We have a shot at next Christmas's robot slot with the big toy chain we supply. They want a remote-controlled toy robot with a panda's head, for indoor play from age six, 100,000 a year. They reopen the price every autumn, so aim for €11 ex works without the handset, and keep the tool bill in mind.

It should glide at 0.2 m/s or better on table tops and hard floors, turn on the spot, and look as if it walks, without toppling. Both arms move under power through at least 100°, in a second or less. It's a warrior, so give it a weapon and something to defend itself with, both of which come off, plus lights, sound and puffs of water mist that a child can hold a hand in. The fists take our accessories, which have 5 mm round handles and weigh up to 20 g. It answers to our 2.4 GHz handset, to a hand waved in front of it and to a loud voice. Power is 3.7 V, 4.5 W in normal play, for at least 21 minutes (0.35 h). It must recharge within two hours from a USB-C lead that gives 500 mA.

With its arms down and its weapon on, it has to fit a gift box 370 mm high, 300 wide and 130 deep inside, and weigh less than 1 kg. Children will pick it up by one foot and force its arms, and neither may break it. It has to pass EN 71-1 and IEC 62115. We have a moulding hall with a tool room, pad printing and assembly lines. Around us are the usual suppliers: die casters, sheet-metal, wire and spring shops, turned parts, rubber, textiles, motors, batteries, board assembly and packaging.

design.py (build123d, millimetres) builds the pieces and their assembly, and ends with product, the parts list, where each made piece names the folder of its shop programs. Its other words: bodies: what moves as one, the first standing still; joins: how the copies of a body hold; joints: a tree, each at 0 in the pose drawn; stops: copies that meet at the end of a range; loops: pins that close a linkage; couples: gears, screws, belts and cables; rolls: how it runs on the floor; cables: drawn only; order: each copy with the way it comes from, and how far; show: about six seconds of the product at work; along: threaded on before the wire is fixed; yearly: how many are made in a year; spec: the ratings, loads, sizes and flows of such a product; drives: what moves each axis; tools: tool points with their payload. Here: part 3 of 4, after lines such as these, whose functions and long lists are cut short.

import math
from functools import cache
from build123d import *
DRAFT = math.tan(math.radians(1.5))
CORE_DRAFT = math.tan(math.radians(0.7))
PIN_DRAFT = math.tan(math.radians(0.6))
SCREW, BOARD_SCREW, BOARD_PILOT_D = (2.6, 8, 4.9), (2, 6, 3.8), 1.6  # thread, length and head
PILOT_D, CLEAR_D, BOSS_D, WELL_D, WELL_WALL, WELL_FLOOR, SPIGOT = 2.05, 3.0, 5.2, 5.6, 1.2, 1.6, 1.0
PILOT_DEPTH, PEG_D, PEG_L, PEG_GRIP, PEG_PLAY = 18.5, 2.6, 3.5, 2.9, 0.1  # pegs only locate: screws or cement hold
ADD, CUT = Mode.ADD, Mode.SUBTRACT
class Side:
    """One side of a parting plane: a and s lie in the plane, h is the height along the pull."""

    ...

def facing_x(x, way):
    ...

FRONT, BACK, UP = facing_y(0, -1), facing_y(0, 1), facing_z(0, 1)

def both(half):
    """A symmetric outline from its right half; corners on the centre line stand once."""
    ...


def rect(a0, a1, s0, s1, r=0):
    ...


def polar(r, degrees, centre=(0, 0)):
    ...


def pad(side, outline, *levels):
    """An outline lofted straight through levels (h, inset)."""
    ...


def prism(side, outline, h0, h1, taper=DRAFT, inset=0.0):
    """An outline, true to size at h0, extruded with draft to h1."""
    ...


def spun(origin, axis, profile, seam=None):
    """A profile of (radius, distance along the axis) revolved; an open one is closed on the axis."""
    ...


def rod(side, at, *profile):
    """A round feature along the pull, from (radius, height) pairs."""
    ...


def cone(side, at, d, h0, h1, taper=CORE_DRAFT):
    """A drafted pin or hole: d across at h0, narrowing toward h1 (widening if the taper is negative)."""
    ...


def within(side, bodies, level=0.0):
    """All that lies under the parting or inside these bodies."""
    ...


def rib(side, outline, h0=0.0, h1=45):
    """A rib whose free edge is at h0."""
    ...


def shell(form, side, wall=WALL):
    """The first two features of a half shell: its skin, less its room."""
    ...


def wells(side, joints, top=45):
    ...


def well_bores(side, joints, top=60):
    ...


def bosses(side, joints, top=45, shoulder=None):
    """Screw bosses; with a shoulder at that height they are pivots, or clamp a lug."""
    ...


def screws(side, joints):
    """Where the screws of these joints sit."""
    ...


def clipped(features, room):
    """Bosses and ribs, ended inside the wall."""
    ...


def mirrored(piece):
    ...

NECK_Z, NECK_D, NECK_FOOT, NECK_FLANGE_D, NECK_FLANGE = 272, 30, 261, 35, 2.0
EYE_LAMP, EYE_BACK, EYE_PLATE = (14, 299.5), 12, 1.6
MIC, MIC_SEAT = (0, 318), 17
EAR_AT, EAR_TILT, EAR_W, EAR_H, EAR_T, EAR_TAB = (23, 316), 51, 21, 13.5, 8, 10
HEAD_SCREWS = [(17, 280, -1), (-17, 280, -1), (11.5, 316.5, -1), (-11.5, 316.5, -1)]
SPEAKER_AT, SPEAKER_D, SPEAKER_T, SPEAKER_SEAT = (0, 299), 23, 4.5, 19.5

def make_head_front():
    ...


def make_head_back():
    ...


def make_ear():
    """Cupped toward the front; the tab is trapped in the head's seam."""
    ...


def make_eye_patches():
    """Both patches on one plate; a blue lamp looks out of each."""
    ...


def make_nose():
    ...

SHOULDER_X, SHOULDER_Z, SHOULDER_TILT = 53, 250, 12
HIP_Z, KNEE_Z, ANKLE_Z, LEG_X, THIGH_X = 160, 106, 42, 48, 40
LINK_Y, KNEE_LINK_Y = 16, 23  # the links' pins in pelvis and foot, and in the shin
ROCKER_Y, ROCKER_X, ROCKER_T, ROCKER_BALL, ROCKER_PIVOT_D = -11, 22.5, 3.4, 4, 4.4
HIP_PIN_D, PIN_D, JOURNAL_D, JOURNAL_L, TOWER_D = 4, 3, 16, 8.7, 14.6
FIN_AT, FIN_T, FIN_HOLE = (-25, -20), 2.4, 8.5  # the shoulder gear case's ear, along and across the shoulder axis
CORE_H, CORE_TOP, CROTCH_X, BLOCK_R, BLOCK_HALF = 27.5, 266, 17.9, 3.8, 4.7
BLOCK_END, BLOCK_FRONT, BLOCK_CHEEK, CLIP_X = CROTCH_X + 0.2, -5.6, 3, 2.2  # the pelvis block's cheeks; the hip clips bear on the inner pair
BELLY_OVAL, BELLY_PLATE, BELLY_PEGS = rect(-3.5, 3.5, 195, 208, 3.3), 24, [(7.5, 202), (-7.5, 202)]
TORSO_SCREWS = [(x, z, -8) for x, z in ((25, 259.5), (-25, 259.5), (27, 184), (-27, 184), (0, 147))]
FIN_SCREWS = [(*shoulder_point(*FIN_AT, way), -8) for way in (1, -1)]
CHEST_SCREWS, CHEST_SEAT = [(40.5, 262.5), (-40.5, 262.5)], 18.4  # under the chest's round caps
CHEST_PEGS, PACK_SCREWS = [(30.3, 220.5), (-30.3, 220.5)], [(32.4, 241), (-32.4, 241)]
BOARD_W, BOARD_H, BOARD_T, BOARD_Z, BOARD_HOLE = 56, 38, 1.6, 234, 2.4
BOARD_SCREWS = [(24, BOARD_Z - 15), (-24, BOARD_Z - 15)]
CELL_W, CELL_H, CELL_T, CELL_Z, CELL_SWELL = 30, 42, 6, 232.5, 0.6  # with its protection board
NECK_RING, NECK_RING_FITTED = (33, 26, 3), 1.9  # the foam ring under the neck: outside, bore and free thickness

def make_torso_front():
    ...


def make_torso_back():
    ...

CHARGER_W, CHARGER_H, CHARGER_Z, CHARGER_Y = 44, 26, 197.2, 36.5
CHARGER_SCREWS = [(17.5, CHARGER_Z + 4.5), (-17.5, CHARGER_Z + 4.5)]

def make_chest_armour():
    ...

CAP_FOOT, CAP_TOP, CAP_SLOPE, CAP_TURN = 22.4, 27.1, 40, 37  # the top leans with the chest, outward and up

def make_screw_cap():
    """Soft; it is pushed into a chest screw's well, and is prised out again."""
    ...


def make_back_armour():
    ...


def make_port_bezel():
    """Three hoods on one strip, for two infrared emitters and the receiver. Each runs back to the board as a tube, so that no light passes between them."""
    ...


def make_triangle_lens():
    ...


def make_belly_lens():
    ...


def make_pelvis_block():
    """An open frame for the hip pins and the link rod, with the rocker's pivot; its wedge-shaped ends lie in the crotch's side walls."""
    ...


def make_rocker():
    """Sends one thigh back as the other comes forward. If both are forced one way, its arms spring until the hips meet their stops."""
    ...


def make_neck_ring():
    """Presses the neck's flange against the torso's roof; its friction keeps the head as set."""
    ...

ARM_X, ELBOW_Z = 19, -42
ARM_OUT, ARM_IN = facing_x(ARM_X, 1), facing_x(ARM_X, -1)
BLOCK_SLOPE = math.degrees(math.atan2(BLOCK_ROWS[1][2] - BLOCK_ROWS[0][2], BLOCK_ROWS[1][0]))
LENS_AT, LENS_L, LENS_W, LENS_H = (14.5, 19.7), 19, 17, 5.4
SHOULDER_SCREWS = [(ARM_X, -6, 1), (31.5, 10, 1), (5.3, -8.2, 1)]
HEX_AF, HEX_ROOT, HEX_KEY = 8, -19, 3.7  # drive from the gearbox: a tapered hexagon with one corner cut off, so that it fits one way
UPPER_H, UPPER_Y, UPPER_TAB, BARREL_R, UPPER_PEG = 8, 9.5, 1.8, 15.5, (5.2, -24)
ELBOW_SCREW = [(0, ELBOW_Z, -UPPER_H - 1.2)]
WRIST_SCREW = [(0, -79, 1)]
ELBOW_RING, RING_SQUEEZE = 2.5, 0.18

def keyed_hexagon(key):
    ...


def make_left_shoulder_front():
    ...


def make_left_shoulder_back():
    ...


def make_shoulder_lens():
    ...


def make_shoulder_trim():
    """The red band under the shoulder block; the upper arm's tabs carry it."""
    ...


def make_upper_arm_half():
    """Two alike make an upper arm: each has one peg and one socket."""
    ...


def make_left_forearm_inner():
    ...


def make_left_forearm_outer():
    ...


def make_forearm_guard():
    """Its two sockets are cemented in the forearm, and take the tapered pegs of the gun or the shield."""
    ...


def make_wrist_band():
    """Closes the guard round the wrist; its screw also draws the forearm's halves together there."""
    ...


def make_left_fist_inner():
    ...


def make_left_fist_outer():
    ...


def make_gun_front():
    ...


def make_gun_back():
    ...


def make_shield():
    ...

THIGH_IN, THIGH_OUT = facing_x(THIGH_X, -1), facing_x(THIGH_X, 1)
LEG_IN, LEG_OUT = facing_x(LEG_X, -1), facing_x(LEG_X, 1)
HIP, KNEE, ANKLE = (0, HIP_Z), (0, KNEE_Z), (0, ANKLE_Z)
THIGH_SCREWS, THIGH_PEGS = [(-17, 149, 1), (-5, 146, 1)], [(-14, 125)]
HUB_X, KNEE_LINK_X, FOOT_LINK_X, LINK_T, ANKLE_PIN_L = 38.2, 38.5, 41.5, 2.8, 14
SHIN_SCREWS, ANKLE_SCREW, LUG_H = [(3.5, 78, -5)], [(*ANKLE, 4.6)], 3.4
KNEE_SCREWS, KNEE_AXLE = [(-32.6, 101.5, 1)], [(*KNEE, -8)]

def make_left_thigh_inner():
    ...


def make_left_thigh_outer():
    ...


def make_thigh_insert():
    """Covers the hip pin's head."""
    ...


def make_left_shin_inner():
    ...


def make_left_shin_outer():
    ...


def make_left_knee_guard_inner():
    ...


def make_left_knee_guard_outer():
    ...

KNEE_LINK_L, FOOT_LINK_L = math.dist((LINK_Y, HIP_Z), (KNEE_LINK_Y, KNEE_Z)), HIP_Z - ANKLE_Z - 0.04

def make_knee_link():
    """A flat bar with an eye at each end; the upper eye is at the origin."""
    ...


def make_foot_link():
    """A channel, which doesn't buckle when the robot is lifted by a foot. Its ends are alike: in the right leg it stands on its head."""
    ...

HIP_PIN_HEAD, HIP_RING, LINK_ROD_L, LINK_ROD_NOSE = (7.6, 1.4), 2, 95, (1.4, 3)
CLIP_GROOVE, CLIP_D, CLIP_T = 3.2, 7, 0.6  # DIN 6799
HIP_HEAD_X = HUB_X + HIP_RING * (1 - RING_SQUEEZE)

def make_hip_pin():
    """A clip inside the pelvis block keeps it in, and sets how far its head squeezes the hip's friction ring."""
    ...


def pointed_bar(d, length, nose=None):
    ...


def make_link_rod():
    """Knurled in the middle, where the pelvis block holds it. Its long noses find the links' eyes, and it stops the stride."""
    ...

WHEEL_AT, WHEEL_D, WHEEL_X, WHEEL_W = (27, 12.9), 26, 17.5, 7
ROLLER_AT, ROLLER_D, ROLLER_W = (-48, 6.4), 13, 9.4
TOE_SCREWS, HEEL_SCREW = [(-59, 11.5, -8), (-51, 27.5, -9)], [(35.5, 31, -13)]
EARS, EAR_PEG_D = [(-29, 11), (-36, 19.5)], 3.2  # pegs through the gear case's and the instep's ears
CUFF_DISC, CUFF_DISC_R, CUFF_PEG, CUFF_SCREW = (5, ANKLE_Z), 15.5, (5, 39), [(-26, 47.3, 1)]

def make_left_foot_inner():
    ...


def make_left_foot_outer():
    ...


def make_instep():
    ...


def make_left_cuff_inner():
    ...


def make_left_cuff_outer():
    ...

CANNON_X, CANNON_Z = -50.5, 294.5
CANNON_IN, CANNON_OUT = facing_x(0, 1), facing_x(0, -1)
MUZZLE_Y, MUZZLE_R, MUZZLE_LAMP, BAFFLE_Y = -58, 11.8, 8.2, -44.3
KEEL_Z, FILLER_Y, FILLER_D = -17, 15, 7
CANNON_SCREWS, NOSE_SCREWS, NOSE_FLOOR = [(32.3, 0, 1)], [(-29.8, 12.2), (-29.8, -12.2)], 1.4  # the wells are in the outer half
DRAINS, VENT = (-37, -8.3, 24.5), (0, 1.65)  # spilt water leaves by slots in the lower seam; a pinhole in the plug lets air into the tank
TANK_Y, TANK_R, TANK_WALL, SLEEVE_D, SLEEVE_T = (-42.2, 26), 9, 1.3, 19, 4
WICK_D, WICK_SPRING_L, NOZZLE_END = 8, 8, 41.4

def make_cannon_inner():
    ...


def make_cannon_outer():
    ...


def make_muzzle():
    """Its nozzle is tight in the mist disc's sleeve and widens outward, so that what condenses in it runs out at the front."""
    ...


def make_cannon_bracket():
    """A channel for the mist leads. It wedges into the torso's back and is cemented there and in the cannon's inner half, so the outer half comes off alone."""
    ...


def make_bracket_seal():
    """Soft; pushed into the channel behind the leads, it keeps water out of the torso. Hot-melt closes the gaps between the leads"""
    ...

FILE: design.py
def tank_room():
    """The water, the seat of the mist disc's sleeve, four ribs that guide the wick, and a stud for its spring."""
    y0, y1 = TANK_Y
    r = TANK_R - TANK_WALL
    room = spun((0, 0, 0), (0, 1, 0), [(SLEEVE_D / 2 - 0.03, y0 - 30), (SLEEVE_D / 2 - 0.32, y0 + SLEEVE_T - 0.9), (r, y0 + SLEEVE_T - 0.9),
                                       (r - 1.3, y1 - TANK_WALL)], (0.6, 0, -0.8))
    room -= rod(BACK, (0, 0), (1.6, y1 - TANK_WALL - 2.2), (2.05, y1 - TANK_WALL - 1.7), (2.15, y1))
    return room - [prism(Side((0, 0, 0), (c, 0, s), (-s, 0, c), (0, 1, 0)), rect(WICK_D / 2 + 0.7, 12, -0.45, 0.45), y0 + 8, y1, -CORE_DRAFT) for c,
                   s in (polar(1, 45 + 90 * k) for k in range(4))]


FILLER_TOP = 17


def make_tank():
    y0, y1 = TANK_Y
    cup = SLEEVE_D / 2 + 1.1
    with BuildPart() as tank:
        add(spun((0, 0, 0), (0, 1, 0), [(8, y0 - 0.15), (cup, y0), (cup, y0 + SLEEVE_T + 0.8), (TANK_R, y0 + SLEEVE_T + 1.6), (TANK_R - 1.2, y1 - 0.3),
                                        (2, y1)], (0, 0, -1)))
        add(cone(UP, (0, FILLER_Y), FILLER_D + 2.7, 3.5, FILLER_TOP))
        add([tank_room(), cone(UP, (0, FILLER_Y), FILLER_D - 0.2, 5, FILLER_TOP + 1, -CORE_DRAFT)], mode=CUT)
    return tank.part


def make_filler_plug():
    with BuildPart() as plug:
        add(rod(UP, (0, 0), (FILLER_D / 2 - 0.4, -5), (FILLER_D / 2 + 0.35, -4), (FILLER_D / 2 + 0.35, 0), (9, 0), (9, 2), (8, 3)))
        add(pad(BACK, both([(6.5, 2), (6, 6.5, 4), (0, 9.5, 5)]), (-1, 0), (1, 0)))
        add([cone(UP, (0, 0), 4.7, -6, 0), cone(UP, VENT, 1, -1, 4, 0)], mode=CUT)
    return plug.part


# ---------------------------------------------------------------- gears
MODULE, PINION_Z, GEAR_Z, WORM_WHEEL_Z, SHIFT, BACKLASH = 0.5, 10, 36, 24, 0.3, 0.07
STAGE, CENTRES = GEAR_Z / PINION_Z, MODULE * (PINION_Z + GEAR_Z) / 2
LAST_MODULE, LAST_PINION_Z, OUTPUT_Z, LAST_SHIFT = 0.7, 8, 27, 0.4  # the shoulder's last stage bears the clutch's slipping torque
LAST_STAGE, LAST_CENTRES = OUTPUT_Z / LAST_PINION_Z, LAST_MODULE * (LAST_PINION_Z + OUTPUT_Z) / 2
GEAR_W, PINION_W, OUTPUT_W, GEAR_PIN_D, GEAR_PIN_L, GEAR_BORE, MOTOR_SHAFT_D = 2.5, 4.5, 5.8, 2, 16, 2.15, 2
GEAR_PIN_SEAT, PINION_BORE = GEAR_PIN_D - 0.025, MOTOR_SHAFT_D - 0.05
WORM_PITCH_R, WORM_L, WORM_LEAD = 2.5, 9, math.pi * MODULE
MOTOR_D, MOTOR_FLAT, MOTOR_L, MOTOR_NOSE_D, MOTOR_CAP_D = 20, 15, 25, 6, 10
CASE_WALL = 1.3


def teeth(count, shift=0.0, module=MODULE):
    """The outline of an involute gear of 20 degrees; a tooth points along x."""
    r, press = module * count / 2, math.radians(20)
    base, tip, root = r * math.cos(press), r + module * (0.85 + shift), r - module * (1.25 - shift)
    involute = lambda radius: math.tan(a := math.acos(min(base / radius, 1))) - a
    half = lambda radius: math.degrees((module * (math.pi / 2 + 2 * shift * math.tan(press)) - BACKLASH) / (2 * r) + involute(r) - involute(radius))
    low, edges = max(base, root), []
    radii = [root, (low + tip) / 2, tip]
    for k in range(count):
        rising, falling = ([polar(q, k * 360 / count + way * half(q)) for q in radii[::-way]] for way in (-1, 1))
        following = polar(root, (k + 1) * 360 / count - half(root))
        edges += [Edge.make_three_point_arc(*rising), Edge.make_line(rising[-1], falling[0]), Edge.make_three_point_arc(*falling),
                  Edge.make_line(falling[-1], following)]
    return Face(Wire(edges))


def meshed(phase, count, other, way):
    """How a gear of `other` teeth must stand, that lies in the direction `way` from one of `count` teeth."""
    return way + 180 + 180 / other - (phase - way) * count / other


def compound_gear(wheel, width, pinion, pinion_width):
    with BuildPart() as gear:
        extrude(wheel, width)
        extrude(pinion, width + pinion_width)
        Cylinder(GEAR_BORE / 2, 30, mode=CUT)
    return gear.part


def make_cluster_gear():
    return compound_gear(teeth(GEAR_Z, -SHIFT), GEAR_W, teeth(PINION_Z, SHIFT), PINION_W)


def make_shoulder_cluster_gear():
    return compound_gear(teeth(GEAR_Z, -SHIFT), GEAR_W, teeth(LAST_PINION_Z, LAST_SHIFT, LAST_MODULE), OUTPUT_W)


def make_worm_wheel():
    return compound_gear(teeth(WORM_WHEEL_Z), 3, teeth(PINION_Z, SHIFT), PINION_W)


def make_motor_pinion():
    with BuildPart() as pinion:
        extrude(teeth(PINION_Z, SHIFT), PINION_W)
        Cylinder(PINION_BORE / 2, 30, mode=CUT)
    return pinion.part


def make_worm():
    """One start, right hand; a groove crosses +x at z = 0."""
    flank, tip, root = math.tan(math.radians(20)), WORM_PITCH_R + 0.9 * MODULE, WORM_PITCH_R - 1.2 * MODULE
    gap = lambda r: WORM_LEAD / 4 + BACKLASH / 4 + (r - WORM_PITCH_R) * flank
    section = Face(Wire.make_polygon([(r, 0, way * gap(r)) for r, way in ((root, -1), (tip + 0.2, -1), (tip + 0.2, 1), (root, 1))]))
    turn = Solid.sweep(section, Edge.make_helix(WORM_LEAD, WORM_LEAD, WORM_PITCH_R), is_frenet=True)
    with BuildPart() as worm:
        Cylinder(tip, WORM_L, rotation=(0, 0, 90), align=(Align.CENTER, Align.CENTER, Align.MIN))
        for k in range(-1, round(WORM_L / WORM_LEAD) + 1):
            add(Pos(0, 0, k * WORM_LEAD) * turn, mode=CUT)
        Cylinder(PINION_BORE / 2, 30, mode=CUT)
    return worm.part


# ---------------------------------------------------------------- shoulder drive, in the arm's frame: worm and two spur stages, 292 to 1
CASE_X = -44
CASE_IN, CASE_OUT = facing_x(CASE_X, -1), facing_x(CASE_X, 1)
CLUSTER_WAY, WORM_WHEEL_WAY = 212, 255
CLUSTER_AT = polar(LAST_CENTRES, CLUSTER_WAY)
WORM_WHEEL_AT = polar(CENTRES, WORM_WHEEL_WAY, CLUSTER_AT)
WORM_Z, MOTOR_FACE = WORM_WHEEL_AT[1] - MODULE * WORM_WHEEL_Z / 2 - WORM_PITCH_R, -5.4
CLUSTER_X, OUTPUT_X, SPRING_SEAT, COUPLING_X, TOWER_END, SENSOR_X, SENSOR_T = -42, -39, 4.4, -25.9, -17, -47.6, 2.2
CLUTCH_TEETH, CLUTCH_R, CLUTCH_H, SHAFT_D, SQUARE = 6, (3.8, 6.2), 0.9, 6.8, 5.2
CASE_BOTTOM = WORM_Z - MOTOR_D / 2 - CASE_WALL - 0.3
CASE_OUTLINE = [(-22, CASE_BOTTOM, 4), (21.3, CASE_BOTTOM, 1.5), (21.3, -9, 4), (9, 12, 8), (-22, 12, 5)]
CASE_SCREWS = [(13.8, -7.6, 1), (-17, 7, 1), (-16.4, -33.4, 1)]
CASE_DEEP, MOTOR_DEEP = 13.4, MOTOR_FLAT / 2 + CASE_WALL + 0.1


def tub(side, outline, h, wall):
    return prism(side, outline, -1 * (wall > 0), h - wall, CORE_DRAFT, wall)


def shoulder_case_form(side, wall):
    bay = rect(MOTOR_FACE - 1.6, 21.3, CASE_BOTTOM, WORM_Z + MOTOR_D / 2 + CASE_WALL + 0.3, 1.5)
    if side is CASE_IN:
        return [tub(side, CASE_OUTLINE, 5, wall), prism(side, bay, 2, MOTOR_DEEP - wall, CORE_DRAFT, wall + 0.1)]
    gears = [(-22, -26, 4), (-5.5, -26, 3), (-1, -13, 4), (12, -9, 6), (12, 4.5, 6), (7.2, 12, 8), (-22, 12, 5)]
    r, end = TOWER_D / 2, TOWER_END - CASE_X
    tower = rod(side, (0, 0), (r + 0.16 - wall * 1.15, 10), (r - 0.02 - wall * 1.15, end - wall))
    return [tub(side, CASE_OUTLINE, MOTOR_DEEP, wall), prism(side, gears, 6, CASE_DEEP - wall, CORE_DRAFT, wall + 0.25), tower]


def shoulder_case_notches(side):
    """Seats for the motor's nose and its end cap, which set the worm's centres; slots for its terminals and for the sensor's leads."""
    seat = lambda d, y0, y1: spun((CASE_X, 0, WORM_Z), (0, 1, 0), [(d / 2 + 0.01, y0), (d / 2 + 0.01, y1)], side.h * -1)
    cap = [seat(MOTOR_NOSE_D, MOTOR_FACE - 2, MOTOR_FACE + 0.5), seat(MOTOR_CAP_D, 18, 24), prism(side, rect(18, 24, WORM_Z - 7.2, WORM_Z + 7.2), -1, 1.3)]
    return cap + [prism(side, rect(-2, 2, 8, 14), -1, 2.6)] * (side is CASE_IN)


def shoulder_case(side, posts, bores):
    front = rib(side, rect(MOTOR_FACE - 1.4, MOTOR_FACE - 0.12, CASE_BOTTOM + 0.6, WORM_Z + 5.2), 0, CASE_DEEP)
    with BuildPart() as case:
        shell(shoulder_case_form, side, CASE_WALL)
        add(clipped([front, *posts], within(side, shoulder_case_form(side, CASE_WALL / 2))))
        if side is CASE_OUT:
            u, w = FIN_AT
            ear = prism(BACK, [(CASE_X, w - 6.6), (u + 6, w - 6, 5.8), (u + 6, w + 6, 5.8), (u - 3, w + 6.2), (CASE_X + CASE_DEEP - 0.4, w + 9),
                               (CASE_X, w + 9)], -3, 3, 0)
            add([prism(side, rect(-FIN_T / 2, FIN_T / 2, w - 8, w + 8.2), MOTOR_DEEP - 0.5, 30, PIN_DRAFT, -0.05) & ear])
            add(cone(BACK, FIN_AT, FIN_HOLE, -3, 3, 0), mode=CUT)
        add([*shoulder_case_notches(side), *bores], mode=CUT)
    return case.part


def make_shoulder_case_inner():
    side = CASE_IN
    seats = [(CLUSTER_AT, CASE_X - CLUSTER_X + 0.2), (WORM_WHEEL_AT, 1.7)]
    fence = [rib(side, rect(way * 5.15, way * 6.3, -3, 4), 1.5, 8) for way in (1, -1)]
    posts = [*wells(side, CASE_SCREWS, 10), *fence, *(cone(side, at, 4.4, h, 8, -CORE_DRAFT) for at, h in seats)]
    return shoulder_case(side, posts, [*well_bores(side, CASE_SCREWS, 12), cone(side, (0, 0), 2.6, 2, 6, 0), *(cone(side, at, GEAR_PIN_SEAT, -4, 3.9, 0) for at,
            _ in seats)])


def make_shoulder_case_outer():
    side = CASE_OUT
    seats = [(CLUSTER_AT, CLUSTER_X + GEAR_W + OUTPUT_W + 0.2 - CASE_X), (WORM_WHEEL_AT, 1.7 + PINION_W)]
    tie = rib(side, rect(CASE_SCREWS[2][0] - 1.8, CASE_SCREWS[2][0] + 1.8, CASE_BOTTOM + 0.4, CASE_SCREWS[2][1] - 1.6), 0.2, 12)
    posts = [*bosses(side, CASE_SCREWS, 16), tie, *(cone(side, at, 4.2, h, 16, -CORE_DRAFT) for at, h in seats)]
    return shoulder_case(side, posts, [cone(side, (0, 0), 9.7, 24, 29, 0), *(cone(side, at, GEAR_PIN_D + 0.05, 4, 12.3, 0) for at, _ in seats)])


def clutch_teeth(z, way, phase):
    """Face teeth with 45 degree flanks, standing on the height z."""
    ridges = []
    for k in range(CLUTCH_TEETH):
        ends = []
        for r in CLUTCH_R:
            half = r * math.tan(math.pi / CLUTCH_TEETH / 2) - 0.04
            profile = [(-half - CLUTCH_H / 2 - 0.1, -0.1), (half + CLUTCH_H / 2 + 0.1, -0.1), (half - CLUTCH_H / 2, CLUTCH_H), (-half + CLUTCH_H / 2, CLUTCH_H)]
            ends.append(Rot(0, 0, phase + k * 360 / CLUTCH_TEETH) * Wire.make_polygon([(r, y, z + way * h) for y, h in profile]))
        ridges.append(Solid.make_loft(ends, ruled=True))
    return ridges


def make_output_gear():
    """Runs free on the output shaft; the clutch spring presses its face teeth into the shaft's."""
    with BuildPart() as gear:
        extrude(teeth(OUTPUT_Z, -LAST_SHIFT, LAST_MODULE), OUTPUT_W)
        Cylinder(6.7, 2 * 2.8, mode=CUT)
        add(cone(UP, (0, 0), 9.4, SPRING_SEAT, OUTPUT_W + 1, -DRAFT), mode=CUT)
        add(clutch_teeth(2.8, -1, 180 / CLUTCH_TEETH))
        Cylinder(SHAFT_D / 2 + 0.08, 20, mode=CUT)
    return gear.part


def keyed_square():
    """One corner is cut off, so that the coupling fits the shaft one way."""
    half = SQUARE / 2
    return [(-half, -half, 0.8), (half, -half, 0.8), (half, half - 1.6), (half - 1.6, half), (-half, half, 0.8)]


def make_output_shaft():
    """z = 0 is the output gear's inner face. The stub turns the position sensor."""
    foot, neck_z, end = SENSOR_X - OUTPUT_X, COUPLING_X - OUTPUT_X, COUPLING_X - OUTPUT_X + 5.8
    with BuildPart() as shaft:
        add(rod(UP, (0, 0), (1.2, foot - 1.5), (1.2, foot + 0.1), (1.7, foot + 0.1), (1.8, 0.2), (6.4, 0.2), (6.4, 1.85), (SHAFT_D / 2, 1.85),
                (SHAFT_D / 2 - 0.1, neck_z)))
        add(clutch_teeth(1.85, 1, 0))
        add(pad(UP, keyed_square(), (neck_z - 0.5, 0), (end - 0.4, 0.06), (end, 0.35)))
        add([prism(UP, rect(1.25, 3, -3, 3), foot - 2, foot + SENSOR_T + 0.6, 0), cone(UP, (0, 0), PILOT_D, end + 0.1, 2.5, PIN_DRAFT)], mode=CUT)
    return shaft.part


def make_arm_coupling():
    """Closes the clutch, runs in the case's tower, and drives the arm by its hexagon."""
    root, tip, shoulder = HEX_ROOT - COUPLING_X, 1.5 - JOURNAL_L / 2 - COUPLING_X, TOWER_END - CASE_WALL - 0.2 - COUPLING_X
    with BuildPart() as coupling:
        add(cone(UP, (0, 0), 11.4, 0, shoulder))
        add(pad(UP, keyed_hexagon(HEX_KEY), (root, 0), (tip - 0.4, (tip - 0.4 - root) * PIN_DRAFT), (tip, 0.45)))
        add([prism(UP, keyed_square(), -0.1, 5.9, PIN_DRAFT, 0.005), cone(UP, (0, 0), CLEAR_D, 5, 9, 0),
             cone(UP, (0, 0), 5.1, 7.5, 30, -PIN_DRAFT)], mode=CUT)
    return coupling.part

CLUTCH_SPRING = (1.0, 9, COUPLING_X - OUTPUT_X - SPRING_SEAT, 12.5)  # wire, outside, fitted and free length: 25 N, which slips at 0.2 N m
WICK_SPRING = (0.3, 5, WICK_SPRING_L, 12)


def coil(wire, outside, fitted, _free):
    with BuildPart() as spring:
        with BuildSketch():
            Circle(outside / 2)
            Circle(outside / 2 - wire, mode=CUT)
        extrude(amount=fitted)
    return spring.part


def make_clutch_spring():
    return coil(*CLUTCH_SPRING)


def make_wick_spring():
    return coil(*WICK_SPRING)


# ---------------------------------------------------------------- foot drive, about the foot's middle plane: three spur stages, 47 to 1
TRAIN_WAYS = (156, 178, 180)
SECOND_AT = polar(CENTRES, TRAIN_WAYS[0], WHEEL_AT)
FIRST_AT = polar(CENTRES, TRAIN_WAYS[1], SECOND_AT)
FOOT_MOTOR_AT = polar(CENTRES, TRAIN_WAYS[2], FIRST_AT)
PINION_X, FIRST_X, SECOND_X, AXLE_GEAR_X, AXLE_GEAR_W, LID_DEEP = 3, 3.5, 7, 10.2, 3.7, 14.8
PLATE_SIDE, LID_SIDE = facing_x(0, -1), facing_x(1, 1)
LID_OUTLINE = [(-25.5, 6.7, 9), (14.5, 6.4, 2), (20, 1.7, 5), (34, 1.7, 5), (43.8, 15, 4), (43.8, 24.5, 4), (29, 25.6, 4), (21, 29.3, 8), (-25.5, 29.8, 6)]
LID_SCREWS = [(-21.2, 18.5, 1), (39.2, 19.8, 1)]
WHEEL_AXLE_D, RIM_D, GATE_SUNK = 2.5, 21, 0.5


def motor_pocket(wall):
    y, z = FOOT_MOTOR_AT
    outline = rect(y - MOTOR_FLAT / 2, y + MOTOR_FLAT / 2, z - MOTOR_D / 2, z + MOTOR_D / 2, 4)
    return prism(PLATE_SIDE, outline, MOTOR_L - 1 + CASE_WALL - wall, -0.9 - 1.1 * (wall > 0), -PIN_DRAFT, wall - CASE_WALL - 0.05)


def motor_ribs():
    """Crush ribs in the pocket: they hold the can's flats, and so the pinion's centres, where the pocket's draft has opened."""
    y, z = FOOT_MOTOR_AT
    ridge = lambda way, at, w, h: Wire.make_polygon([PLATE_SIDE(y + way * (MOTOR_FLAT / 2 + a), z + at + s, h) for a, s in ((-0.02, -w), (-0.02, w),
                                                                                                                      (0.7, w + 0.7), (0.7, -w - 0.7))])
    return [Solid.make_loft([ridge(way, at, 0.15, 0.2), ridge(way, at, 0.5, MOTOR_L - 0.5)], ruled=True) for way in (1, -1) for at in (-4, 4)]


def make_foot_gear_case():
    """Carries the motor and the axle, and the lug that the shin and the foot link turn on."""
    side, link = PLATE_SIDE, (LINK_Y, ANKLE_Z)
    lug = [(-9, 27), (19, 27), (LINK_Y + 4.2, ANKLE_Z + 4.4, 3), (-4.6, ANKLE_Z + 5, 4)]
    ears = [rect(EARS[0][0] - 3.4, -20, EARS[0][1] - 3.4, EARS[0][1] + 3.4, 2), rect(HEEL_SCREW[0][0] - 5.8, HEEL_SCREW[0][0] + 5.8, 18,
            HEEL_SCREW[0][1] + 5.8, 5.5)]
    with BuildPart() as case:
        add([prism(side, o, -1, 1, 0) for o in (LID_OUTLINE, lug, *ears)])
        add([motor_pocket(0), cone(side, WHEEL_AT, 6, 0, WHEEL_X - 0.3), rod(side, ANKLE, (4.35, -LUG_H), (4.42, 0), (4.35, LUG_H))])
        add(rod(side, link, (3.63, -LUG_H), (3.7, 0), (3.63, LUG_H)))
        add([pad(side, rect(y - 1.3, y + 1.3, 30.1, ANKLE_Z), (0.2 - LUG_H, 0.06), (0, 0), (LUG_H - 0.2, 0.06)) for y in (0, LINK_Y)])
        add([prism(side, rect(y - 1.2, y + 1.2, z, ANKLE_Z - 5.5), 0, 6, CORE_DRAFT) for y, z in ((0, 28.6), (LINK_Y, 22))])
        add([rod(side, at, (r - 0.1, 0.2 - x), (r, 0), (r, 1.5)) for at, x, r in ((FIRST_AT, FIRST_X, 2.2), (SECOND_AT, SECOND_X, 2.05))])
        add([rod(side, j, (BOSS_D / 2, -2), (BOSS_D / 2 + 0.1, 0), (BOSS_D / 2, 7)) for j in LID_SCREWS])
        add(motor_pocket(CASE_WALL), mode=CUT)
        add(motor_ribs())
        add(foot_case_holes(), mode=CUT)
        add([rod(side, at, (GEAR_PIN_D / 2 + 0.1, -8), (GEAR_PIN_D / 2 + 0.04, 0.1 - PEG_GRIP), (GEAR_PIN_SEAT / 2, 0.3 - PEG_GRIP), (GEAR_PIN_SEAT / 2, 0.3))
             for at in (FIRST_AT, SECOND_AT)], mode=CUT)
    return case.part


def foot_case_holes():
    side, (y, z) = PLATE_SIDE, FOOT_MOTOR_AT
    axle = rod(side, WHEEL_AT, (WHEEL_AXLE_D / 2 + 0.28, -2), (WHEEL_AXLE_D / 2 + 0.07, WHEEL_X))
    ankle = rod(side, ANKLE, (BOSS_D / 2 + 0.16, -4), (BOSS_D / 2 + 0.115, 0), (BOSS_D / 2 + 0.16, 4))
    pin = rod(side, (LINK_Y, ANKLE_Z), (HIP_PIN_D / 2 + 0.02, -4), (HIP_PIN_D / 2 - 0.022, 0), (HIP_PIN_D / 2 + 0.02, 4))
    bores = [(EARS[0], EAR_PEG_D + 0.3), (HEEL_SCREW[0], 8.6)]
    pilots = [rod(side, j, (PILOT_D / 2, -3), (PILOT_D / 2 - 0.04, 0), (PILOT_D / 2 + 0.06, 8)) for j in LID_SCREWS]
    return [axle, ankle, pin, *pilots, *(cone(side, at, d, -5, 20, 0) for at, d in bores), prism(side, rect(y - 5.2, y + 5.2, z - 7.5, z + 7.5, 3), 22, 27, 0)]


def foot_lid_form(side, wall):
    return [tub(side, LID_OUTLINE, LID_DEEP, wall)]


def make_foot_gear_lid():
    side, (y, z) = LID_SIDE, FOOT_MOTOR_AT
    seats = [(FIRST_AT, FIRST_X + GEAR_W + PINION_W - 0.8), (SECOND_AT, SECOND_X + GEAR_W + PINION_W - 0.8)]
    with BuildPart() as lid:
        shell(foot_lid_form, side, CASE_WALL)
        posts = [*wells(side, LID_SCREWS, 20), rib(side, rect(y - 6.4, y - 5.3, z - 6, z + 6), 0.1, 20), *(cone(side, at, 3.9, h, 20, -CORE_DRAFT) for at,
                h in seats)]
        add(clipped(posts, within(side, foot_lid_form(side, CASE_WALL / 2))))
        add([cone(side, at, 5, LID_DEEP - 0.5, WHEEL_X - 1.3 - less) for at, less in ((WHEEL_AT, 0), (FIRST_AT, 0.2), (SECOND_AT, 0.2))])
        add([*well_bores(side, LID_SCREWS, 20), cone(side, WHEEL_AT, WHEEL_AXLE_D + 0.2, 10, 20, 0), *(cone(side, at, GEAR_PIN_D + 0.05, 5, LID_DEEP + 0.15, 0)
                for at, _ in seats)], mode=CUT)
    return lid.part


def make_axle_gear():
    with BuildPart() as gear:
        extrude(teeth(GEAR_Z, -SHIFT), AXLE_GEAR_W)
        add(cone(UP, (0, 0), 13.6, -0.5, 1.6), mode=CUT)
        add(cone(UP, (0, 0), 5.2, 0, AXLE_GEAR_W + 0.1, -CORE_DRAFT))
        Cylinder(WHEEL_AXLE_D / 2 - 0.04, 20, mode=CUT)
    return gear.part


def make_axle():
    """Knurled under the gear and the wheels."""
    return pointed_bar(WHEEL_AXLE_D, 2 * (WHEEL_X + WHEEL_W))


def spoked(outside, width, bore, hub, sunk=0.0):
    """A rim and a hub on a middle web; the hub's upper end may be sunk for the mould's gate."""
    r, w, lean = outside / 2, width / 2, 0.1
    half = [(bore / 2, w), (hub / 2 - lean, w), (hub / 2, 0.8), (r - 1.6, 0.8), (r - 1.6 + lean, w), (r - 0.35, w), (r - 0.04, w - 0.3)]
    with BuildPart() as wheel:
        with BuildSketch(Plane.XZ):
            Polygon(*half[:1:-1], *((x, z - sunk) for x, z in half[1::-1]), *((x, -z) for x, z in half), (r, 0), align=None)
        revolve(axis=Axis.Z)
    return wheel.part


def make_wheel():
    return spoked(RIM_D, WHEEL_W, WHEEL_AXLE_D - 0.08, 6)


def make_roller():
    return spoked(ROLLER_D, ROLLER_W, 2.2, 5.2, GATE_SUNK)


def make_tyre():
    r, w = WHEEL_D / 2, WHEEL_W / 2
    with BuildPart() as tyre:
        with BuildSketch(Plane.XZ):
            Polygon((RIM_D / 2 - 0.35, -w), (r - 0.6, -w), (r - 0.04, 0.6 - w), (r, 0), (r - 0.04, w - 0.6), (r - 0.6, w), (RIM_D / 2 - 0.35, w),
                    (RIM_D / 2 - 0.3, 0), align=None)
        revolve(axis=Axis.Z)
    return tyre.part


# ---------------------------------------------------------------- boards
def bare_board(width, height, holes):
    with BuildPart() as board:
        with BuildSketch():
            RectangleRounded(width, height, 2)
            with Locations(*holes):
                Circle(BOARD_HOLE / 2, mode=CUT)
        extrude(amount=BOARD_T)
    return board.part


PLUG_Y = {"top": 13.5, "arm": 2.5, "foot": -7.3}  # sockets on the main board's side edges
SUPPLY_PLUG_Y, BELLY_PLUG_Y, CELL_PLUG_X, OUTPUT_PLUG_X, XH_PITCH = -13.5, -7.5, -6, 5, 2.5
MAIN_HOLES = [(x, z - BOARD_Z) for x, z in BOARD_SCREWS]
CHARGER_HOLES = [(-x, z - CHARGER_Z) for x, z in CHARGER_SCREWS]


def make_main_board():
    return bare_board(BOARD_W, BOARD_H, MAIN_HOLES)


def make_charge_board():
    return bare_board(CHARGER_W, CHARGER_H, CHARGER_HOLES)


# ---------------------------------------------------------------- bought parts, inside the shells
def turned(*profile):
    with BuildPart() as part:
        add(rod(UP, (0, 0), *profile))
    return part.part


def tapping_screw(d, length, head):
    r = d / 2
    with BuildPart() as screw:
        add(rod(UP, (0, 0), (0.1 * d, -length), (r, 0.8 * d - length), (r, 0), (head / 2, 0), (head / 2, 0.48 * d), (0.64 * d, 0.83 * d)))
        add([prism(UP, rect(-a, a, -b, b), 0.9 * d, 0.4 * d, 0.15) for a, b in ((r, r / 4), (r / 4, r))], mode=CUT)
    return screw.part


def make_screw():
    return tapping_screw(*SCREW)


def make_board_screw():
    return tapping_screw(*BOARD_SCREW)


def make_cannon_screw():
    return tapping_screw(*BOARD_SCREW)


def dowel(d, length):
    return turned((d * 0.4, 0), (d / 2, d * 0.1), (d / 2, length - d * 0.1), (d * 0.4, length))


def make_gear_pin():
    return dowel(GEAR_PIN_D, GEAR_PIN_L)


def make_roller_pin():
    return dowel(2, 30)


def make_ankle_pin():
    return dowel(HIP_PIN_D, ANKLE_PIN_L)


def make_motor():
    """A 130-size can with its end cap and terminals; the shaft leaves along +z."""
    with BuildPart() as can:
        with BuildSketch():
            Circle(MOTOR_D / 2)
            Rectangle(MOTOR_D, MOTOR_FLAT, mode=Mode.INTERSECT)
        extrude(amount=-MOTOR_L)
        add([cone(UP, (0, 0), MOTOR_NOSE_D, 0, 1.6, 0), cone(UP, (0, 0), MOTOR_CAP_D, -MOTOR_L - 2, -MOTOR_L, 0)])
        add([prism(UP, rect(way * 6, way * 6.4, -1, 1), -MOTOR_L - 2.5, -MOTOR_L, 0) for way in (1, -1)])
        add(rod(UP, (0, 0), (1.03, -MOTOR_L - 1.1), (1.03, -20.1), (6.3, -20.1), (6.3, -3.9), (1.03, -3.9), (1.03, 2)), mode=CUT)
    return can.part


def make_motor_rotor():
    r = MOTOR_SHAFT_D / 2
    return turned((r, -MOTOR_L - 1), (r, -20), (6, -20), (6, -4), (r, -4), (r, 9.5))


def lamp(d, height):
    r = d / 2
    with BuildPart() as led:
        add(rod(UP, (0, 0), (r + 0.4, 0), (r + 0.4, 1), (r, 1), (r, height - r)))
        with Locations((0, 0, height - r)):
            Sphere(r)
        add([prism(UP, rect(way * 1, way * 1.5, -0.25, 0.25), -4, 0, 0) for way in (1, -1)])
    return led.part


def make_eye_lamp():
    return lamp(5, 8.6)


def make_red_lamp():
    return lamp(3, 5.2)


def make_speaker():
    return turned((SPEAKER_D / 2, 0), (SPEAKER_D / 2, 2), (7, 2.8), (6, SPEAKER_T))


def make_microphone():
    return turned((3, 0), (3, 2.7))


def make_cell():
    with BuildPart() as cell:
        Box(CELL_W, CELL_T, CELL_H)
        fillet(cell.edges().filter_by(Axis.Z), 2)
    return cell.part


def o_ring(bore, cord):
    with BuildPart() as ring:
        Torus((bore + cord) / 2, cord / 2)
    return ring.part


def make_elbow_ring():
    return o_ring(9, ELBOW_RING)


def make_hip_ring():
    return o_ring(HIP_PIN_D, HIP_RING)


def make_hip_clip():
    with BuildPart() as clip:
        with BuildSketch():
            Circle(CLIP_D / 2)
            Circle(CLIP_GROOVE / 2, mode=CUT)
            Rectangle(CLIP_GROOVE * 0.9, CLIP_D, align=(Align.CENTER, Align.MAX), mode=CUT)
        extrude(amount=CLIP_T)
    return clip.part


def make_arm_sensor():
    with BuildPart() as sensor:
        Box(10, 10, SENSOR_T, align=(Align.CENTER, Align.CENTER, Align.MIN))
        Cylinder(3.05, 10, mode=CUT)
    return sensor.part


def make_arm_sensor_rotor():
    with BuildPart() as rotor:
        add(cone(UP, (0, 0), 6, 0, SENSOR_T, 0))
        add(cone(UP, (0, 0), 3.56, -1, 4, 0) - prism(UP, rect(1.3, 3, -3, 3), -2, 5, 0), mode=CUT)
    return rotor.part


def make_mist_disc():
    return turned((8, 1.7), (8, 2.3))


def make_mist_sleeve():
    """The disc's leads leave through a notch in the front lip."""
    r = SLEEVE_D / 2
    with BuildPart() as sleeve:
        add(rod(UP, (0, 0), (5.6, 0), (r, 0), (r, SLEEVE_T), (5.6, SLEEVE_T), (5.6, 2.3), (8, 2.3), (8, 1.7), (5.6, 1.7), (5.6, 0)))
        add(prism(UP, rect(-1.5, 1.5, -8.4, -5), -1, 1.7, 0), mode=CUT)
    return sleeve.part


WICK_Y = TANK_Y[0] - 0.45 + 2.3


def make_wick():
    return turned((WICK_D / 2, 0), (WICK_D / 2, TANK_Y[1] - TANK_WALL - WICK_SPRING_L - WICK_Y))


# ---------------------------------------------------------------- the right-hand mouldings
def make_right_shoulder_front():
    return mirrored(make_left_shoulder_front())


def make_right_shoulder_back():
    return mirrored(make_left_shoulder_back())


def make_right_forearm_inner():
    return mirrored(make_left_forearm_inner())


def make_right_forearm_outer():
    return mirrored(make_left_forearm_outer())


def make_right_fist_inner():
    return mirrored(make_left_fist_inner())


def make_right_fist_outer():
    return mirrored(make_left_fist_outer())


def make_right_thigh_inner():
    return mirrored(make_left_thigh_inner())


def make_right_thigh_outer():
    return mirrored(make_left_thigh_outer())


def make_right_shin_inner():
    return mirrored(make_left_shin_inner())


def make_right_shin_outer():
    return mirrored(make_left_shin_outer())


def make_right_knee_guard_inner():
    return mirrored(make_left_knee_guard_inner())


def make_right_knee_guard_outer():
    return mirrored(make_left_knee_guard_outer())


def make_right_foot_inner():
    return mirrored(make_left_foot_inner())


def make_right_foot_outer():
    return mirrored(make_left_foot_outer())


def make_right_cuff_inner():
    return mirrored(make_left_cuff_inner())


def make_right_cuff_outer():
    return mirrored(make_left_cuff_outer())


WAYS = (1, -1)
SWING, BEND, STRIDE = (22, -17), (22, 21), (-5, 5)


def on(side, a, s, h, x=None):
    return Location(Plane(side(a, s, h), x_dir=x or side.a, z_dir=side.h))


def across(x, at, turn=0):
    """A gear's place: its axis along x."""
    return Location(Plane((x, *at), x_dir=(0, 1, 0), z_dir=(1, 0, 0))) * Rot(0, 0, turn)


def hung(x, way, end):
    """A link from the pelvis's link rod down to its other pin."""
    return Pos(x if way > 0 else -x - LINK_T, LINK_Y, HIP_Z) * Rot(math.degrees(math.atan2(end.Y - LINK_Y, HIP_Z - end.Z)), 0, 0)


upturned = [Pos(), Pos(LINK_T, 0, -FOOT_LINK_L) * Rot(0, 180, 0)]


def other_hand(place):
    """The place of a screw in the mirrored half."""
    plane = Plane(place)
    return Location(Plane((-plane.origin.X, plane.origin.Y, plane.origin.Z), z_dir=(-plane.z_dir.X, plane.z_dir.Y, plane.z_dir.Z)))


def about(at, degrees):
    return Pos(0, *at) * Rot(degrees, 0, 0) * Pos(0, -at[0], -at[1])


def point(place, *p):
    return (place * Pos(*p)).position


def closed(parent, pivot, pin, length):
    """The link that hangs on parent at pivot, turned until its pin lies at that length from the pelvis's link rod."""
    low, high = -25, 25
    miss = lambda angle: (point(parent * about(pivot, angle), 0, *pin) - Vector(0, LINK_Y, HIP_Z)).length - length
    for _ in range(30):
        low, high = (low, (low + high) / 2) if miss((low + high) / 2) < 0 else ((low + high) / 2, high)
    return parent * about(pivot, low)


def worm_turn(wheel):
    """The worm's angle on its shaft at which a groove meets the wheel's lowest tooth."""
    tooth = WORM_WHEEL_AT[0] + math.radians((wheel - 270 + 180 / WORM_WHEEL_Z) % (360 / WORM_WHEEL_Z) - 180 / WORM_WHEEL_Z) * MODULE * WORM_WHEEL_Z / 2
    return -360 * (MOTOR_FACE - 3 - tooth) / WORM_LEAD


socket = [Pos(way * SHOULDER_X, 0, SHOULDER_Z) * Rot(0, -way * SHOULDER_TILT, 0) for way in WAYS]
arm = [place * Rot(-swing, 0, 0) for place, swing in zip(socket, SWING)]
forearm = [place * Pos(0, 0, ELBOW_Z) * Rot(-bend, 0, 0) * Pos(0, 0, -ELBOW_Z) for place, bend in zip(arm, BEND)]
gearbox, arm_alike, forearm_alike = ([left, right * Rot(0, 0, 180)] for left, right in (socket, arm, forearm))
thigh = [about(HIP, -stride) for stride in STRIDE]
shin = [closed(place, KNEE, (KNEE_LINK_Y, KNEE_Z), KNEE_LINK_L) for place in thigh]
shoe = [closed(place, ANKLE, (LINK_Y, ANKLE_Z), FOOT_LINK_L) for place in shin]
foot = [place * Pos(way * LEG_X, 0, 0) for place, way in zip(shoe, WAYS)]
knee_pin, foot_pin = [point(place, 0, KNEE_LINK_Y, KNEE_Z) for place in shin], [point(place, 0, LINK_Y, ANKLE_Z) for place in shoe]
rocker_ball = point(thigh[0], ROCKER_X, ROCKER_Y, HIP_Z)
rocker_turn = -math.degrees(math.asin((rocker_ball.Z - HIP_Z) / ROCKER_X))
cannon = Pos(CANNON_X, 0, CANNON_Z)
lens_seat = Pos(LENS_AT[0], 0, LENS_AT[1]) * Rot(0, -BLOCK_SLOPE, 0)
arm_motor_seat = Location(Plane((CASE_X, MOTOR_FACE, WORM_Z), x_dir=(0, 0, 1), z_dir=(0, -1, 0)))
output_turn = [-way * swing for way, swing in zip(WAYS, SWING)]
cluster_turn = [meshed(turn, OUTPUT_Z, LAST_PINION_Z, CLUSTER_WAY) for turn in output_turn]
worm_wheel_turn = [meshed(turn, GEAR_Z, PINION_Z, WORM_WHEEL_WAY) for turn in cluster_turn]
foot_turn = [0]
for way in TRAIN_WAYS:
    foot_turn.append(meshed(foot_turn[-1], GEAR_Z, PINION_Z, way))
ear_places = [Pos(), Pos(-EAR_AT[0], 0, EAR_AT[1]) * Rot(0, -2 * EAR_TILT, 0) * Pos(-EAR_AT[0], 0, -EAR_AT[1])]
cluster_places = [place * across(x, at, turn) for place in foot for x, at, turn in ((FIRST_X, FIRST_AT, foot_turn[2]), (SECOND_X, SECOND_AT, foot_turn[1]))]
cap_places = [on(FRONT, *p, CAP_FOOT) * Rot(0, 0, turn) for p, turn in zip(CHEST_SCREWS, (CAP_TURN, 180 - CAP_TURN))]
gear_pin_places = [*(place * across(CASE_X - 3.85, at) for place in gearbox for at in (CLUSTER_AT, WORM_WHEEL_AT)),
                   *(place * across(-0.25, at) for place in foot for at in (FIRST_AT, SECOND_AT))]
motor_places = [*(place * arm_motor_seat for place in gearbox), *(place * across(1, FOOT_MOTOR_AT, 90) for place in foot)]
wheel_places = [place * across(way * (WHEEL_X + WHEEL_W / 2), WHEEL_AT) for place in foot for way in WAYS]
roller_places = [place * on(facing_x(0, way), *ROLLER_AT, 0.4 + ROLLER_W / 2 + k * (ROLLER_W + 0.3)) * Rot(180 * k, 0, 0) for place, way in zip(foot, WAYS)
                 for k in range(2)]
eye_places = [on(FRONT, way * EYE_LAMP[0], EYE_LAMP[1], 19) for way in WAYS]
lamp_places = [*(place * lens_seat * Pos(0, 0, -6.9) for place in arm_alike), on(FRONT, 0, 201.5, BELLY_PLATE - 1),
               cannon * on(FRONT, 0, MUZZLE_LAMP, -MUZZLE_Y - 3.6)]
LIMB_SCREWS = {"thigh": (thigh, screws(THIGH_IN, THIGH_SCREWS)), "shin": (shin, screws(LEG_IN, SHIN_SCREWS + ANKLE_SCREW)),
               "knee guard": (shin, screws(LEG_IN, KNEE_SCREWS + KNEE_AXLE)),
               "foot": (shoe, screws(LEG_IN, TOE_SCREWS + HEEL_SCREW)), "cuff": (shoe, screws(LEG_IN, CUFF_SCREW))}
board_screw_places = [*(on(FRONT, *p, CORE_H + BOARD_T) for p in BOARD_SCREWS), *(on(FRONT, *p, -CHARGER_Y) for p in CHARGER_SCREWS)]
SCREW_GROUPS = {
    "torso": screws(BACK, TORSO_SCREWS + FIN_SCREWS),
    "chest armour": [on(FRONT, *p, CHEST_SEAT + WELL_FLOOR) for p in CHEST_SCREWS],
    "back armour": [on(BACK, *p, CORE_H + WELL_FLOOR) for p in PACK_SCREWS],
    "head": screws(BACK, HEAD_SCREWS),
    "cannon": [cannon * place for place in screws(CANNON_OUT, CANNON_SCREWS)],
}
for k, hand in enumerate(("left", "right")):
    either = lambda places: [other_hand(p) if k else p for p in places]
    SCREW_GROUPS.update({
        f"{hand} shoulder": [arm[k] * p for p in either(screws(BACK, SHOULDER_SCREWS))],
        f"{hand} elbow": [forearm[k] * p for p in either(screws(ARM_IN, ELBOW_SCREW))],
        f"{hand} wrist": [forearm[k] * p for p in either(screws(ARM_IN, WRIST_SCREW))],
        f"{hand} shoulder case": [gearbox[k] * p for p in screws(CASE_IN, CASE_SCREWS)],
        f"{hand} clutch": [gearbox[k] * across(COUPLING_X + 7.5, (0, 0))],
        f"{hand} gear lid": [foot[k] * p for p in screws(LID_SIDE, LID_SCREWS)],
        **{f"{hand} {name}": [limb[k] * p for p in either(places)] for name, (limb, places) in LIMB_SCREWS.items()}})

if __name__ == "__main__":
    ear, eye_lamp, shoulder_lens, shoulder_trim = make_ear(), make_eye_lamp(), make_shoulder_lens(), make_shoulder_trim()
    upper_arm_half, elbow_ring, forearm_guard, output_gear = make_upper_arm_half(), make_elbow_ring(), make_forearm_guard(), make_output_gear()
    output_shaft, clutch_spring, arm_coupling, arm_sensor = make_output_shaft(), make_clutch_spring(), make_arm_coupling(), make_arm_sensor()
    arm_sensor_rotor, worm_wheel, worm, cluster_gear = make_arm_sensor_rotor(), make_worm_wheel(), make_worm(), make_cluster_gear()
    gear_pin, motor, motor_rotor, thigh_insert = make_gear_pin(), make_motor(), make_motor_rotor(), make_thigh_insert()
    hip_pin, ankle_pin, knee_link, foot_link = make_hip_pin(), make_ankle_pin(), make_knee_link(), make_foot_link()
    instep, foot_gear_case, foot_gear_lid, motor_pinion = make_instep(), make_foot_gear_case(), make_foot_gear_lid(), make_motor_pinion()
    axle_gear, axle, wheel, tyre = make_axle_gear(), make_axle(), make_wheel(), make_tyre()
    roller, roller_pin, red_lamp, screw = make_roller(), make_roller_pin(), make_red_lamp(), make_screw()
    case_inner, case_outer, board_screw, hip_ring = make_shoulder_case_inner(), make_shoulder_case_outer(), make_board_screw(), make_hip_ring()
    shoulder_cluster_gear, wrist_band, screw_cap = make_shoulder_cluster_gear(), make_wrist_band(), make_screw_cap()
    hip_clip, cannon_screw = make_hip_clip(), make_cannon_screw()
    assembly = Compound(children=[
        Pos() * make_torso_front(),  # Torso front-1
        Pos() * make_torso_back(),  # Torso back-1
        Pos() * make_chest_armour(),  # Chest armour-1
        Pos() * make_back_armour(),  # Back armour-1
        *[place * screw_cap for place in cap_places],  # Screw cap
        Pos() * make_port_bezel(),  # Port bezel-1
        Pos() * make_triangle_lens(),  # Triangle lens-1
        Pos() * make_belly_lens(),  # Belly lens-1
        Pos(0, 0, HIP_Z) * make_pelvis_block(),  # Pelvis block-1
        Pos(0, ROCKER_Y, HIP_Z) * Rot(0, rocker_turn, 0) * make_rocker(),  # Rocker-1
        on(FRONT, 0, BOARD_Z, CORE_H, x=(1, 0, 0)) * make_main_board(),  # Main board-1
        on(BACK, 0, CHARGER_Z, CHARGER_Y, x=(-1, 0, 0)) * make_charge_board(),  # Charge board-1
        Pos(0, CORE_H + CELL_T / 2, CELL_Z) * make_cell(),  # Cell-1
        Pos() * make_head_front(),  # Head front-1
        Pos() * make_head_back(),  # Head back-1
        Pos() * make_eye_patches(),  # Eye patches-1
        Pos() * make_nose(),  # Nose-1
        *[place * ear for place in ear_places],  # Ear
        *[place * eye_lamp for place in eye_places],  # Eye lamp
        on(FRONT, *MIC, MIC_SEAT - 2.7) * make_microphone(),  # Microphone-1
        on(FRONT, *SPEAKER_AT, -SPEAKER_SEAT) * make_speaker(),  # Speaker-1
        Pos(0, 0, NECK_FOOT - 0.1 - (NECK_RING_FITTED + NECK_RING[2]) / 2) * make_neck_ring(),  # Neck ring-1
        arm[0] * make_left_shoulder_front(),  # Left shoulder front-1
        arm[0] * make_left_shoulder_back(),  # Left shoulder back-1
        forearm[0] * make_left_forearm_inner(),  # Left forearm inner-1
        forearm[0] * make_left_forearm_outer(),  # Left forearm outer-1
        forearm[0] * make_left_fist_inner(),  # Left fist inner-1
        forearm[0] * make_left_fist_outer(),  # Left fist outer-1
        thigh[0] * make_left_thigh_inner(),  # Left thigh inner-1
        thigh[0] * make_left_thigh_outer(),  # Left thigh outer-1
        shin[0] * make_left_shin_inner(),  # Left shin inner-1
        shin[0] * make_left_shin_outer(),  # Left shin outer-1
        shin[0] * make_left_knee_guard_inner(),  # Left knee guard inner-1
        shin[0] * make_left_knee_guard_outer(),  # Left knee guard outer-1
        shoe[0] * make_left_foot_inner(),  # Left foot inner-1
        shoe[0] * make_left_foot_outer(),  # Left foot outer-1
        shoe[0] * make_left_cuff_inner(),  # Left cuff inner-1
        shoe[0] * make_left_cuff_outer(),  # Left cuff outer-1
        arm[1] * make_right_shoulder_front(),  # Right shoulder front-1
        arm[1] * make_right_shoulder_back(),  # Right shoulder back-1
        forearm[1] * make_right_forearm_inner(),  # Right forearm inner-1
        forearm[1] * make_right_forearm_outer(),  # Right forearm outer-1
        forearm[1] * make_right_fist_inner(),  # Right fist inner-1
        forearm[1] * make_right_fist_outer(),  # Right fist outer-1
        thigh[1] * make_right_thigh_inner(),  # Right thigh inner-1
        thigh[1] * make_right_thigh_outer(),  # Right thigh outer-1
        shin[1] * make_right_shin_inner(),  # Right shin inner-1
        shin[1] * make_right_shin_outer(),  # Right shin outer-1
        shin[1] * make_right_knee_guard_inner(),  # Right knee guard inner-1
        shin[1] * make_right_knee_guard_outer(),  # Right knee guard outer-1
        shoe[1] * make_right_foot_inner(),  # Right foot inner-1
        shoe[1] * make_right_foot_outer(),  # Right foot outer-1
        shoe[1] * make_right_cuff_inner(),  # Right cuff inner-1
        shoe[1] * make_right_cuff_outer(),  # Right cuff outer-1
        *[place * lens_seat * Pos(0, 0, -4.15) * shoulder_lens for place in arm_alike],  # Shoulder lens
        *[place * shoulder_trim for place in arm_alike],  # Shoulder trim
        *[place * Pos(ARM_X, 0, 0) * Rot(0, 0, turn) * Pos(-ARM_X, 0, 0) * upper_arm_half for place in arm_alike for turn in (0, 180)],  # Upper arm half
        *[place * on(ARM_IN, 0, ELBOW_Z, UPPER_H + ELBOW_RING * (1 - RING_SQUEEZE) / 2) * elbow_ring for place in forearm_alike],  # Elbow ring
        *[place * forearm_guard for place in forearm_alike],  # Forearm guard
        *[place * wrist_band for place in forearm_alike],  # Wrist band
        forearm[0] * make_shield(),  # Shield-1
        forearm[1] * make_gun_front(),  # Gun front-1
        forearm[1] * make_gun_back(),  # Gun back-1
        *[place * case_inner for place in gearbox],  # Shoulder case inner
        *[place * case_outer for place in gearbox],  # Shoulder case outer
        *[place * across(OUTPUT_X, (0, 0), turn) * output_gear for place, turn in zip(gearbox, output_turn)],  # Output gear
        *[place * across(OUTPUT_X, (0, 0), turn) * output_shaft for place, turn in zip(gearbox, output_turn)],  # Output shaft
        *[place * across(OUTPUT_X + SPRING_SEAT, (0, 0), turn) * clutch_spring for place, turn in zip(gearbox, output_turn)],  # Clutch spring
        *[place * across(COUPLING_X, (0, 0), turn) * arm_coupling for place, turn in zip(gearbox, output_turn)],  # Arm coupling
        *[place * across(SENSOR_X, (0, 0)) * arm_sensor for place in gearbox],  # Arm sensor
        *[place * across(SENSOR_X, (0, 0), turn) * arm_sensor_rotor for place, turn in zip(gearbox, output_turn)],  # Arm sensor rotor
        *[place * across(CASE_X - 1.5, WORM_WHEEL_AT, turn) * worm_wheel for place, turn in zip(gearbox, worm_wheel_turn)],  # Worm wheel
        *[place * arm_motor_seat * Pos(0, 0, 3) * Rot(0, 0, worm_turn(turn)) * worm for place, turn in zip(gearbox, worm_wheel_turn)],  # Worm
        *[place * across(CLUSTER_X, CLUSTER_AT, turn) * shoulder_cluster_gear for place, turn in zip(gearbox, cluster_turn)],  # Shoulder cluster gear
        *[place * cluster_gear for place in cluster_places],  # Cluster gear
        *[place * gear_pin for place in gear_pin_places],  # Gear pin
        *[place * motor for place in motor_places],  # Motor
        *[place * motor_rotor for place in motor_places],  # Motor rotor
        *[place * thigh_insert for place in (thigh[0], thigh[1] * Rot(0, 0, 180))],  # Thigh insert
        *[on(facing_x(0, way), *HIP, HIP_HEAD_X) * hip_pin for way in WAYS],  # Hip pin
        *[across(way * (CLIP_X - CLIP_T / 2) - CLIP_T / 2, HIP) * hip_clip for way in WAYS],  # Hip clip
        *[on(facing_x(0, way), *HIP, HUB_X + HIP_RING * (1 - RING_SQUEEZE) / 2) * hip_ring for way in WAYS],  # Hip ring
        across(0, (LINK_Y, HIP_Z)) * make_link_rod(),  # Link rod-1
        *[place * across(-ANKLE_PIN_L / 2, (LINK_Y, ANKLE_Z)) * ankle_pin for place in foot],  # Ankle pin
        *[hung(KNEE_LINK_X, way, end) * knee_link for way, end in zip(WAYS, knee_pin)],  # Knee link
        *[hung(FOOT_LINK_X, way, end) * turn * foot_link for way, end, turn in zip(WAYS, foot_pin, upturned)],  # Foot link
        *[place * instep for place in foot],  # Instep
        *[place * foot_gear_case for place in foot],  # Foot gear case
        *[place * foot_gear_lid for place in foot],  # Foot gear lid
        *[place * across(PINION_X, FOOT_MOTOR_AT, foot_turn[3]) * motor_pinion for place in foot],  # Motor pinion
        *[place * across(AXLE_GEAR_X, WHEEL_AT) * axle_gear for place in foot],  # Axle gear
        *[place * across(0, WHEEL_AT) * axle for place in foot],  # Axle
        *[place * wheel for place in wheel_places],  # Wheel
        *[place * tyre for place in wheel_places],  # Tyre
        *[place * roller for place in roller_places],  # Roller
        *[place * on(facing_x(0, way), *ROLLER_AT, -5.1) * roller_pin for place, way in zip(foot, WAYS)],  # Roller pin
        cannon * make_cannon_inner(),  # Cannon inner-1
        cannon * make_cannon_outer(),  # Cannon outer-1
        cannon * make_muzzle(),  # Muzzle-1
        cannon * make_tank(),  # Tank-1

        Pos() * make_cannon_bracket(),  # Cannon bracket-1
        Pos() * make_bracket_seal(),  # Bracket seal-1
        cannon * Pos(0, FILLER_Y, FILLER_TOP) * make_filler_plug(),  # Filler plug-1
        cannon * on(BACK, 0, 0, TANK_Y[0] - 0.45) * make_mist_disc(),  # Mist disc-1
        cannon * on(BACK, 0, 0, TANK_Y[0] - 0.45) * make_mist_sleeve(),  # Mist sleeve-1
        cannon * on(BACK, 0, 0, WICK_Y) * make_wick(),  # Wick-1
        cannon * on(BACK, 0, 0, TANK_Y[1] - TANK_WALL - WICK_SPRING_L) * make_wick_spring(),  # Wick spring-1
        *[place * red_lamp for place in lamp_places],  # Red lamp
        *[place * screw for group in SCREW_GROUPS.values() for place in group],  # Screw
        *[place * board_screw for place in board_screw_places],  # Board screw
        *[cannon * on(CANNON_OUT, *p, NOSE_FLOOR) * cannon_screw for p in NOSE_SCREWS],  # Cannon screw
    ])

# ---------------------------------------------------------------- product
WHITE, BLUE, BLACK, RED, GEAR = "#f1f1ef plastic", "#2d5c9e plastic", "#232325 plastic", "#c81e28 plastic", "#f4f1e6 plastic"
HANDS = ("left", "right")


def handed(*pieces):
    return [f"{hand.title()} {piece}" for hand in HANDS for piece in pieces]


MADE = {
    ("ABS", WHITE): ["Head front", "Head back", "Torso front", "Torso back", "Pelvis block", "Upper arm half", "Instep",
                     *handed("shoulder front", "shoulder back", "forearm inner", "forearm outer", "fist inner", "fist outer"),
                     *handed("thigh inner", "thigh outer", "shin inner", "shin outer")],
    ("ABS", BLUE): ["Chest armour", "Back armour", *handed("knee guard inner", "knee guard outer", "foot inner", "foot outer")],
    ("ABS", BLACK): ["Ear", "Eye patches", "Nose", "Port bezel", "Gun front", "Gun back", "Shield", "Cannon inner", "Cannon outer", "Muzzle",
                     "Shoulder case inner", "Shoulder case outer", "Foot gear case", "Foot gear lid"],
    # The red pieces are see-through, in a clear grade that is tinted
    ("ABS", RED): ["Triangle lens", "Belly lens", "Shoulder lens", "Shoulder trim", "Forearm guard", "Wrist band", "Thigh insert",
                   *handed("cuff inner", "cuff outer")],
    ("PC", BLACK): ["Cannon bracket"],
    ("acetal (POM)", GEAR): ["Rocker", "Worm", "Cluster gear", "Shoulder cluster gear", "Output gear", "Output shaft", "Arm coupling", "Motor pinion",
                             "Axle gear"],
    ("PA6", GEAR): ["Worm wheel"],
    ("acetal (POM)", BLUE): ["Knee link", "Foot link"],
    ("acetal (POM)", BLACK): ["Wheel", "Roller"],
    ("TPE", "black rubber"): ["Tyre", "Bracket seal"],
    ("TPE", BLUE): ["Screw cap"],
    ("silicone", "black rubber"): ["Filler plug"],
    ("foam", "black foam"): ["Neck ring"],  # soft polyurethane foam
    ("PP", "#e8eae6 plastic"): ["Tank"],
    ("cold-heading steel C10C", "nickel"): ["Axle"],
    ("bolt steel 23MnB4", "nickel"): ["Hip pin", "Link rod"],
    ("spring steel", "steel"): ["Clutch spring"],
    ("stainless steel 304", "stainless steel"): ["Wick spring"],
    ("FR4", "green"): ["Main board", "Charge board"],
}
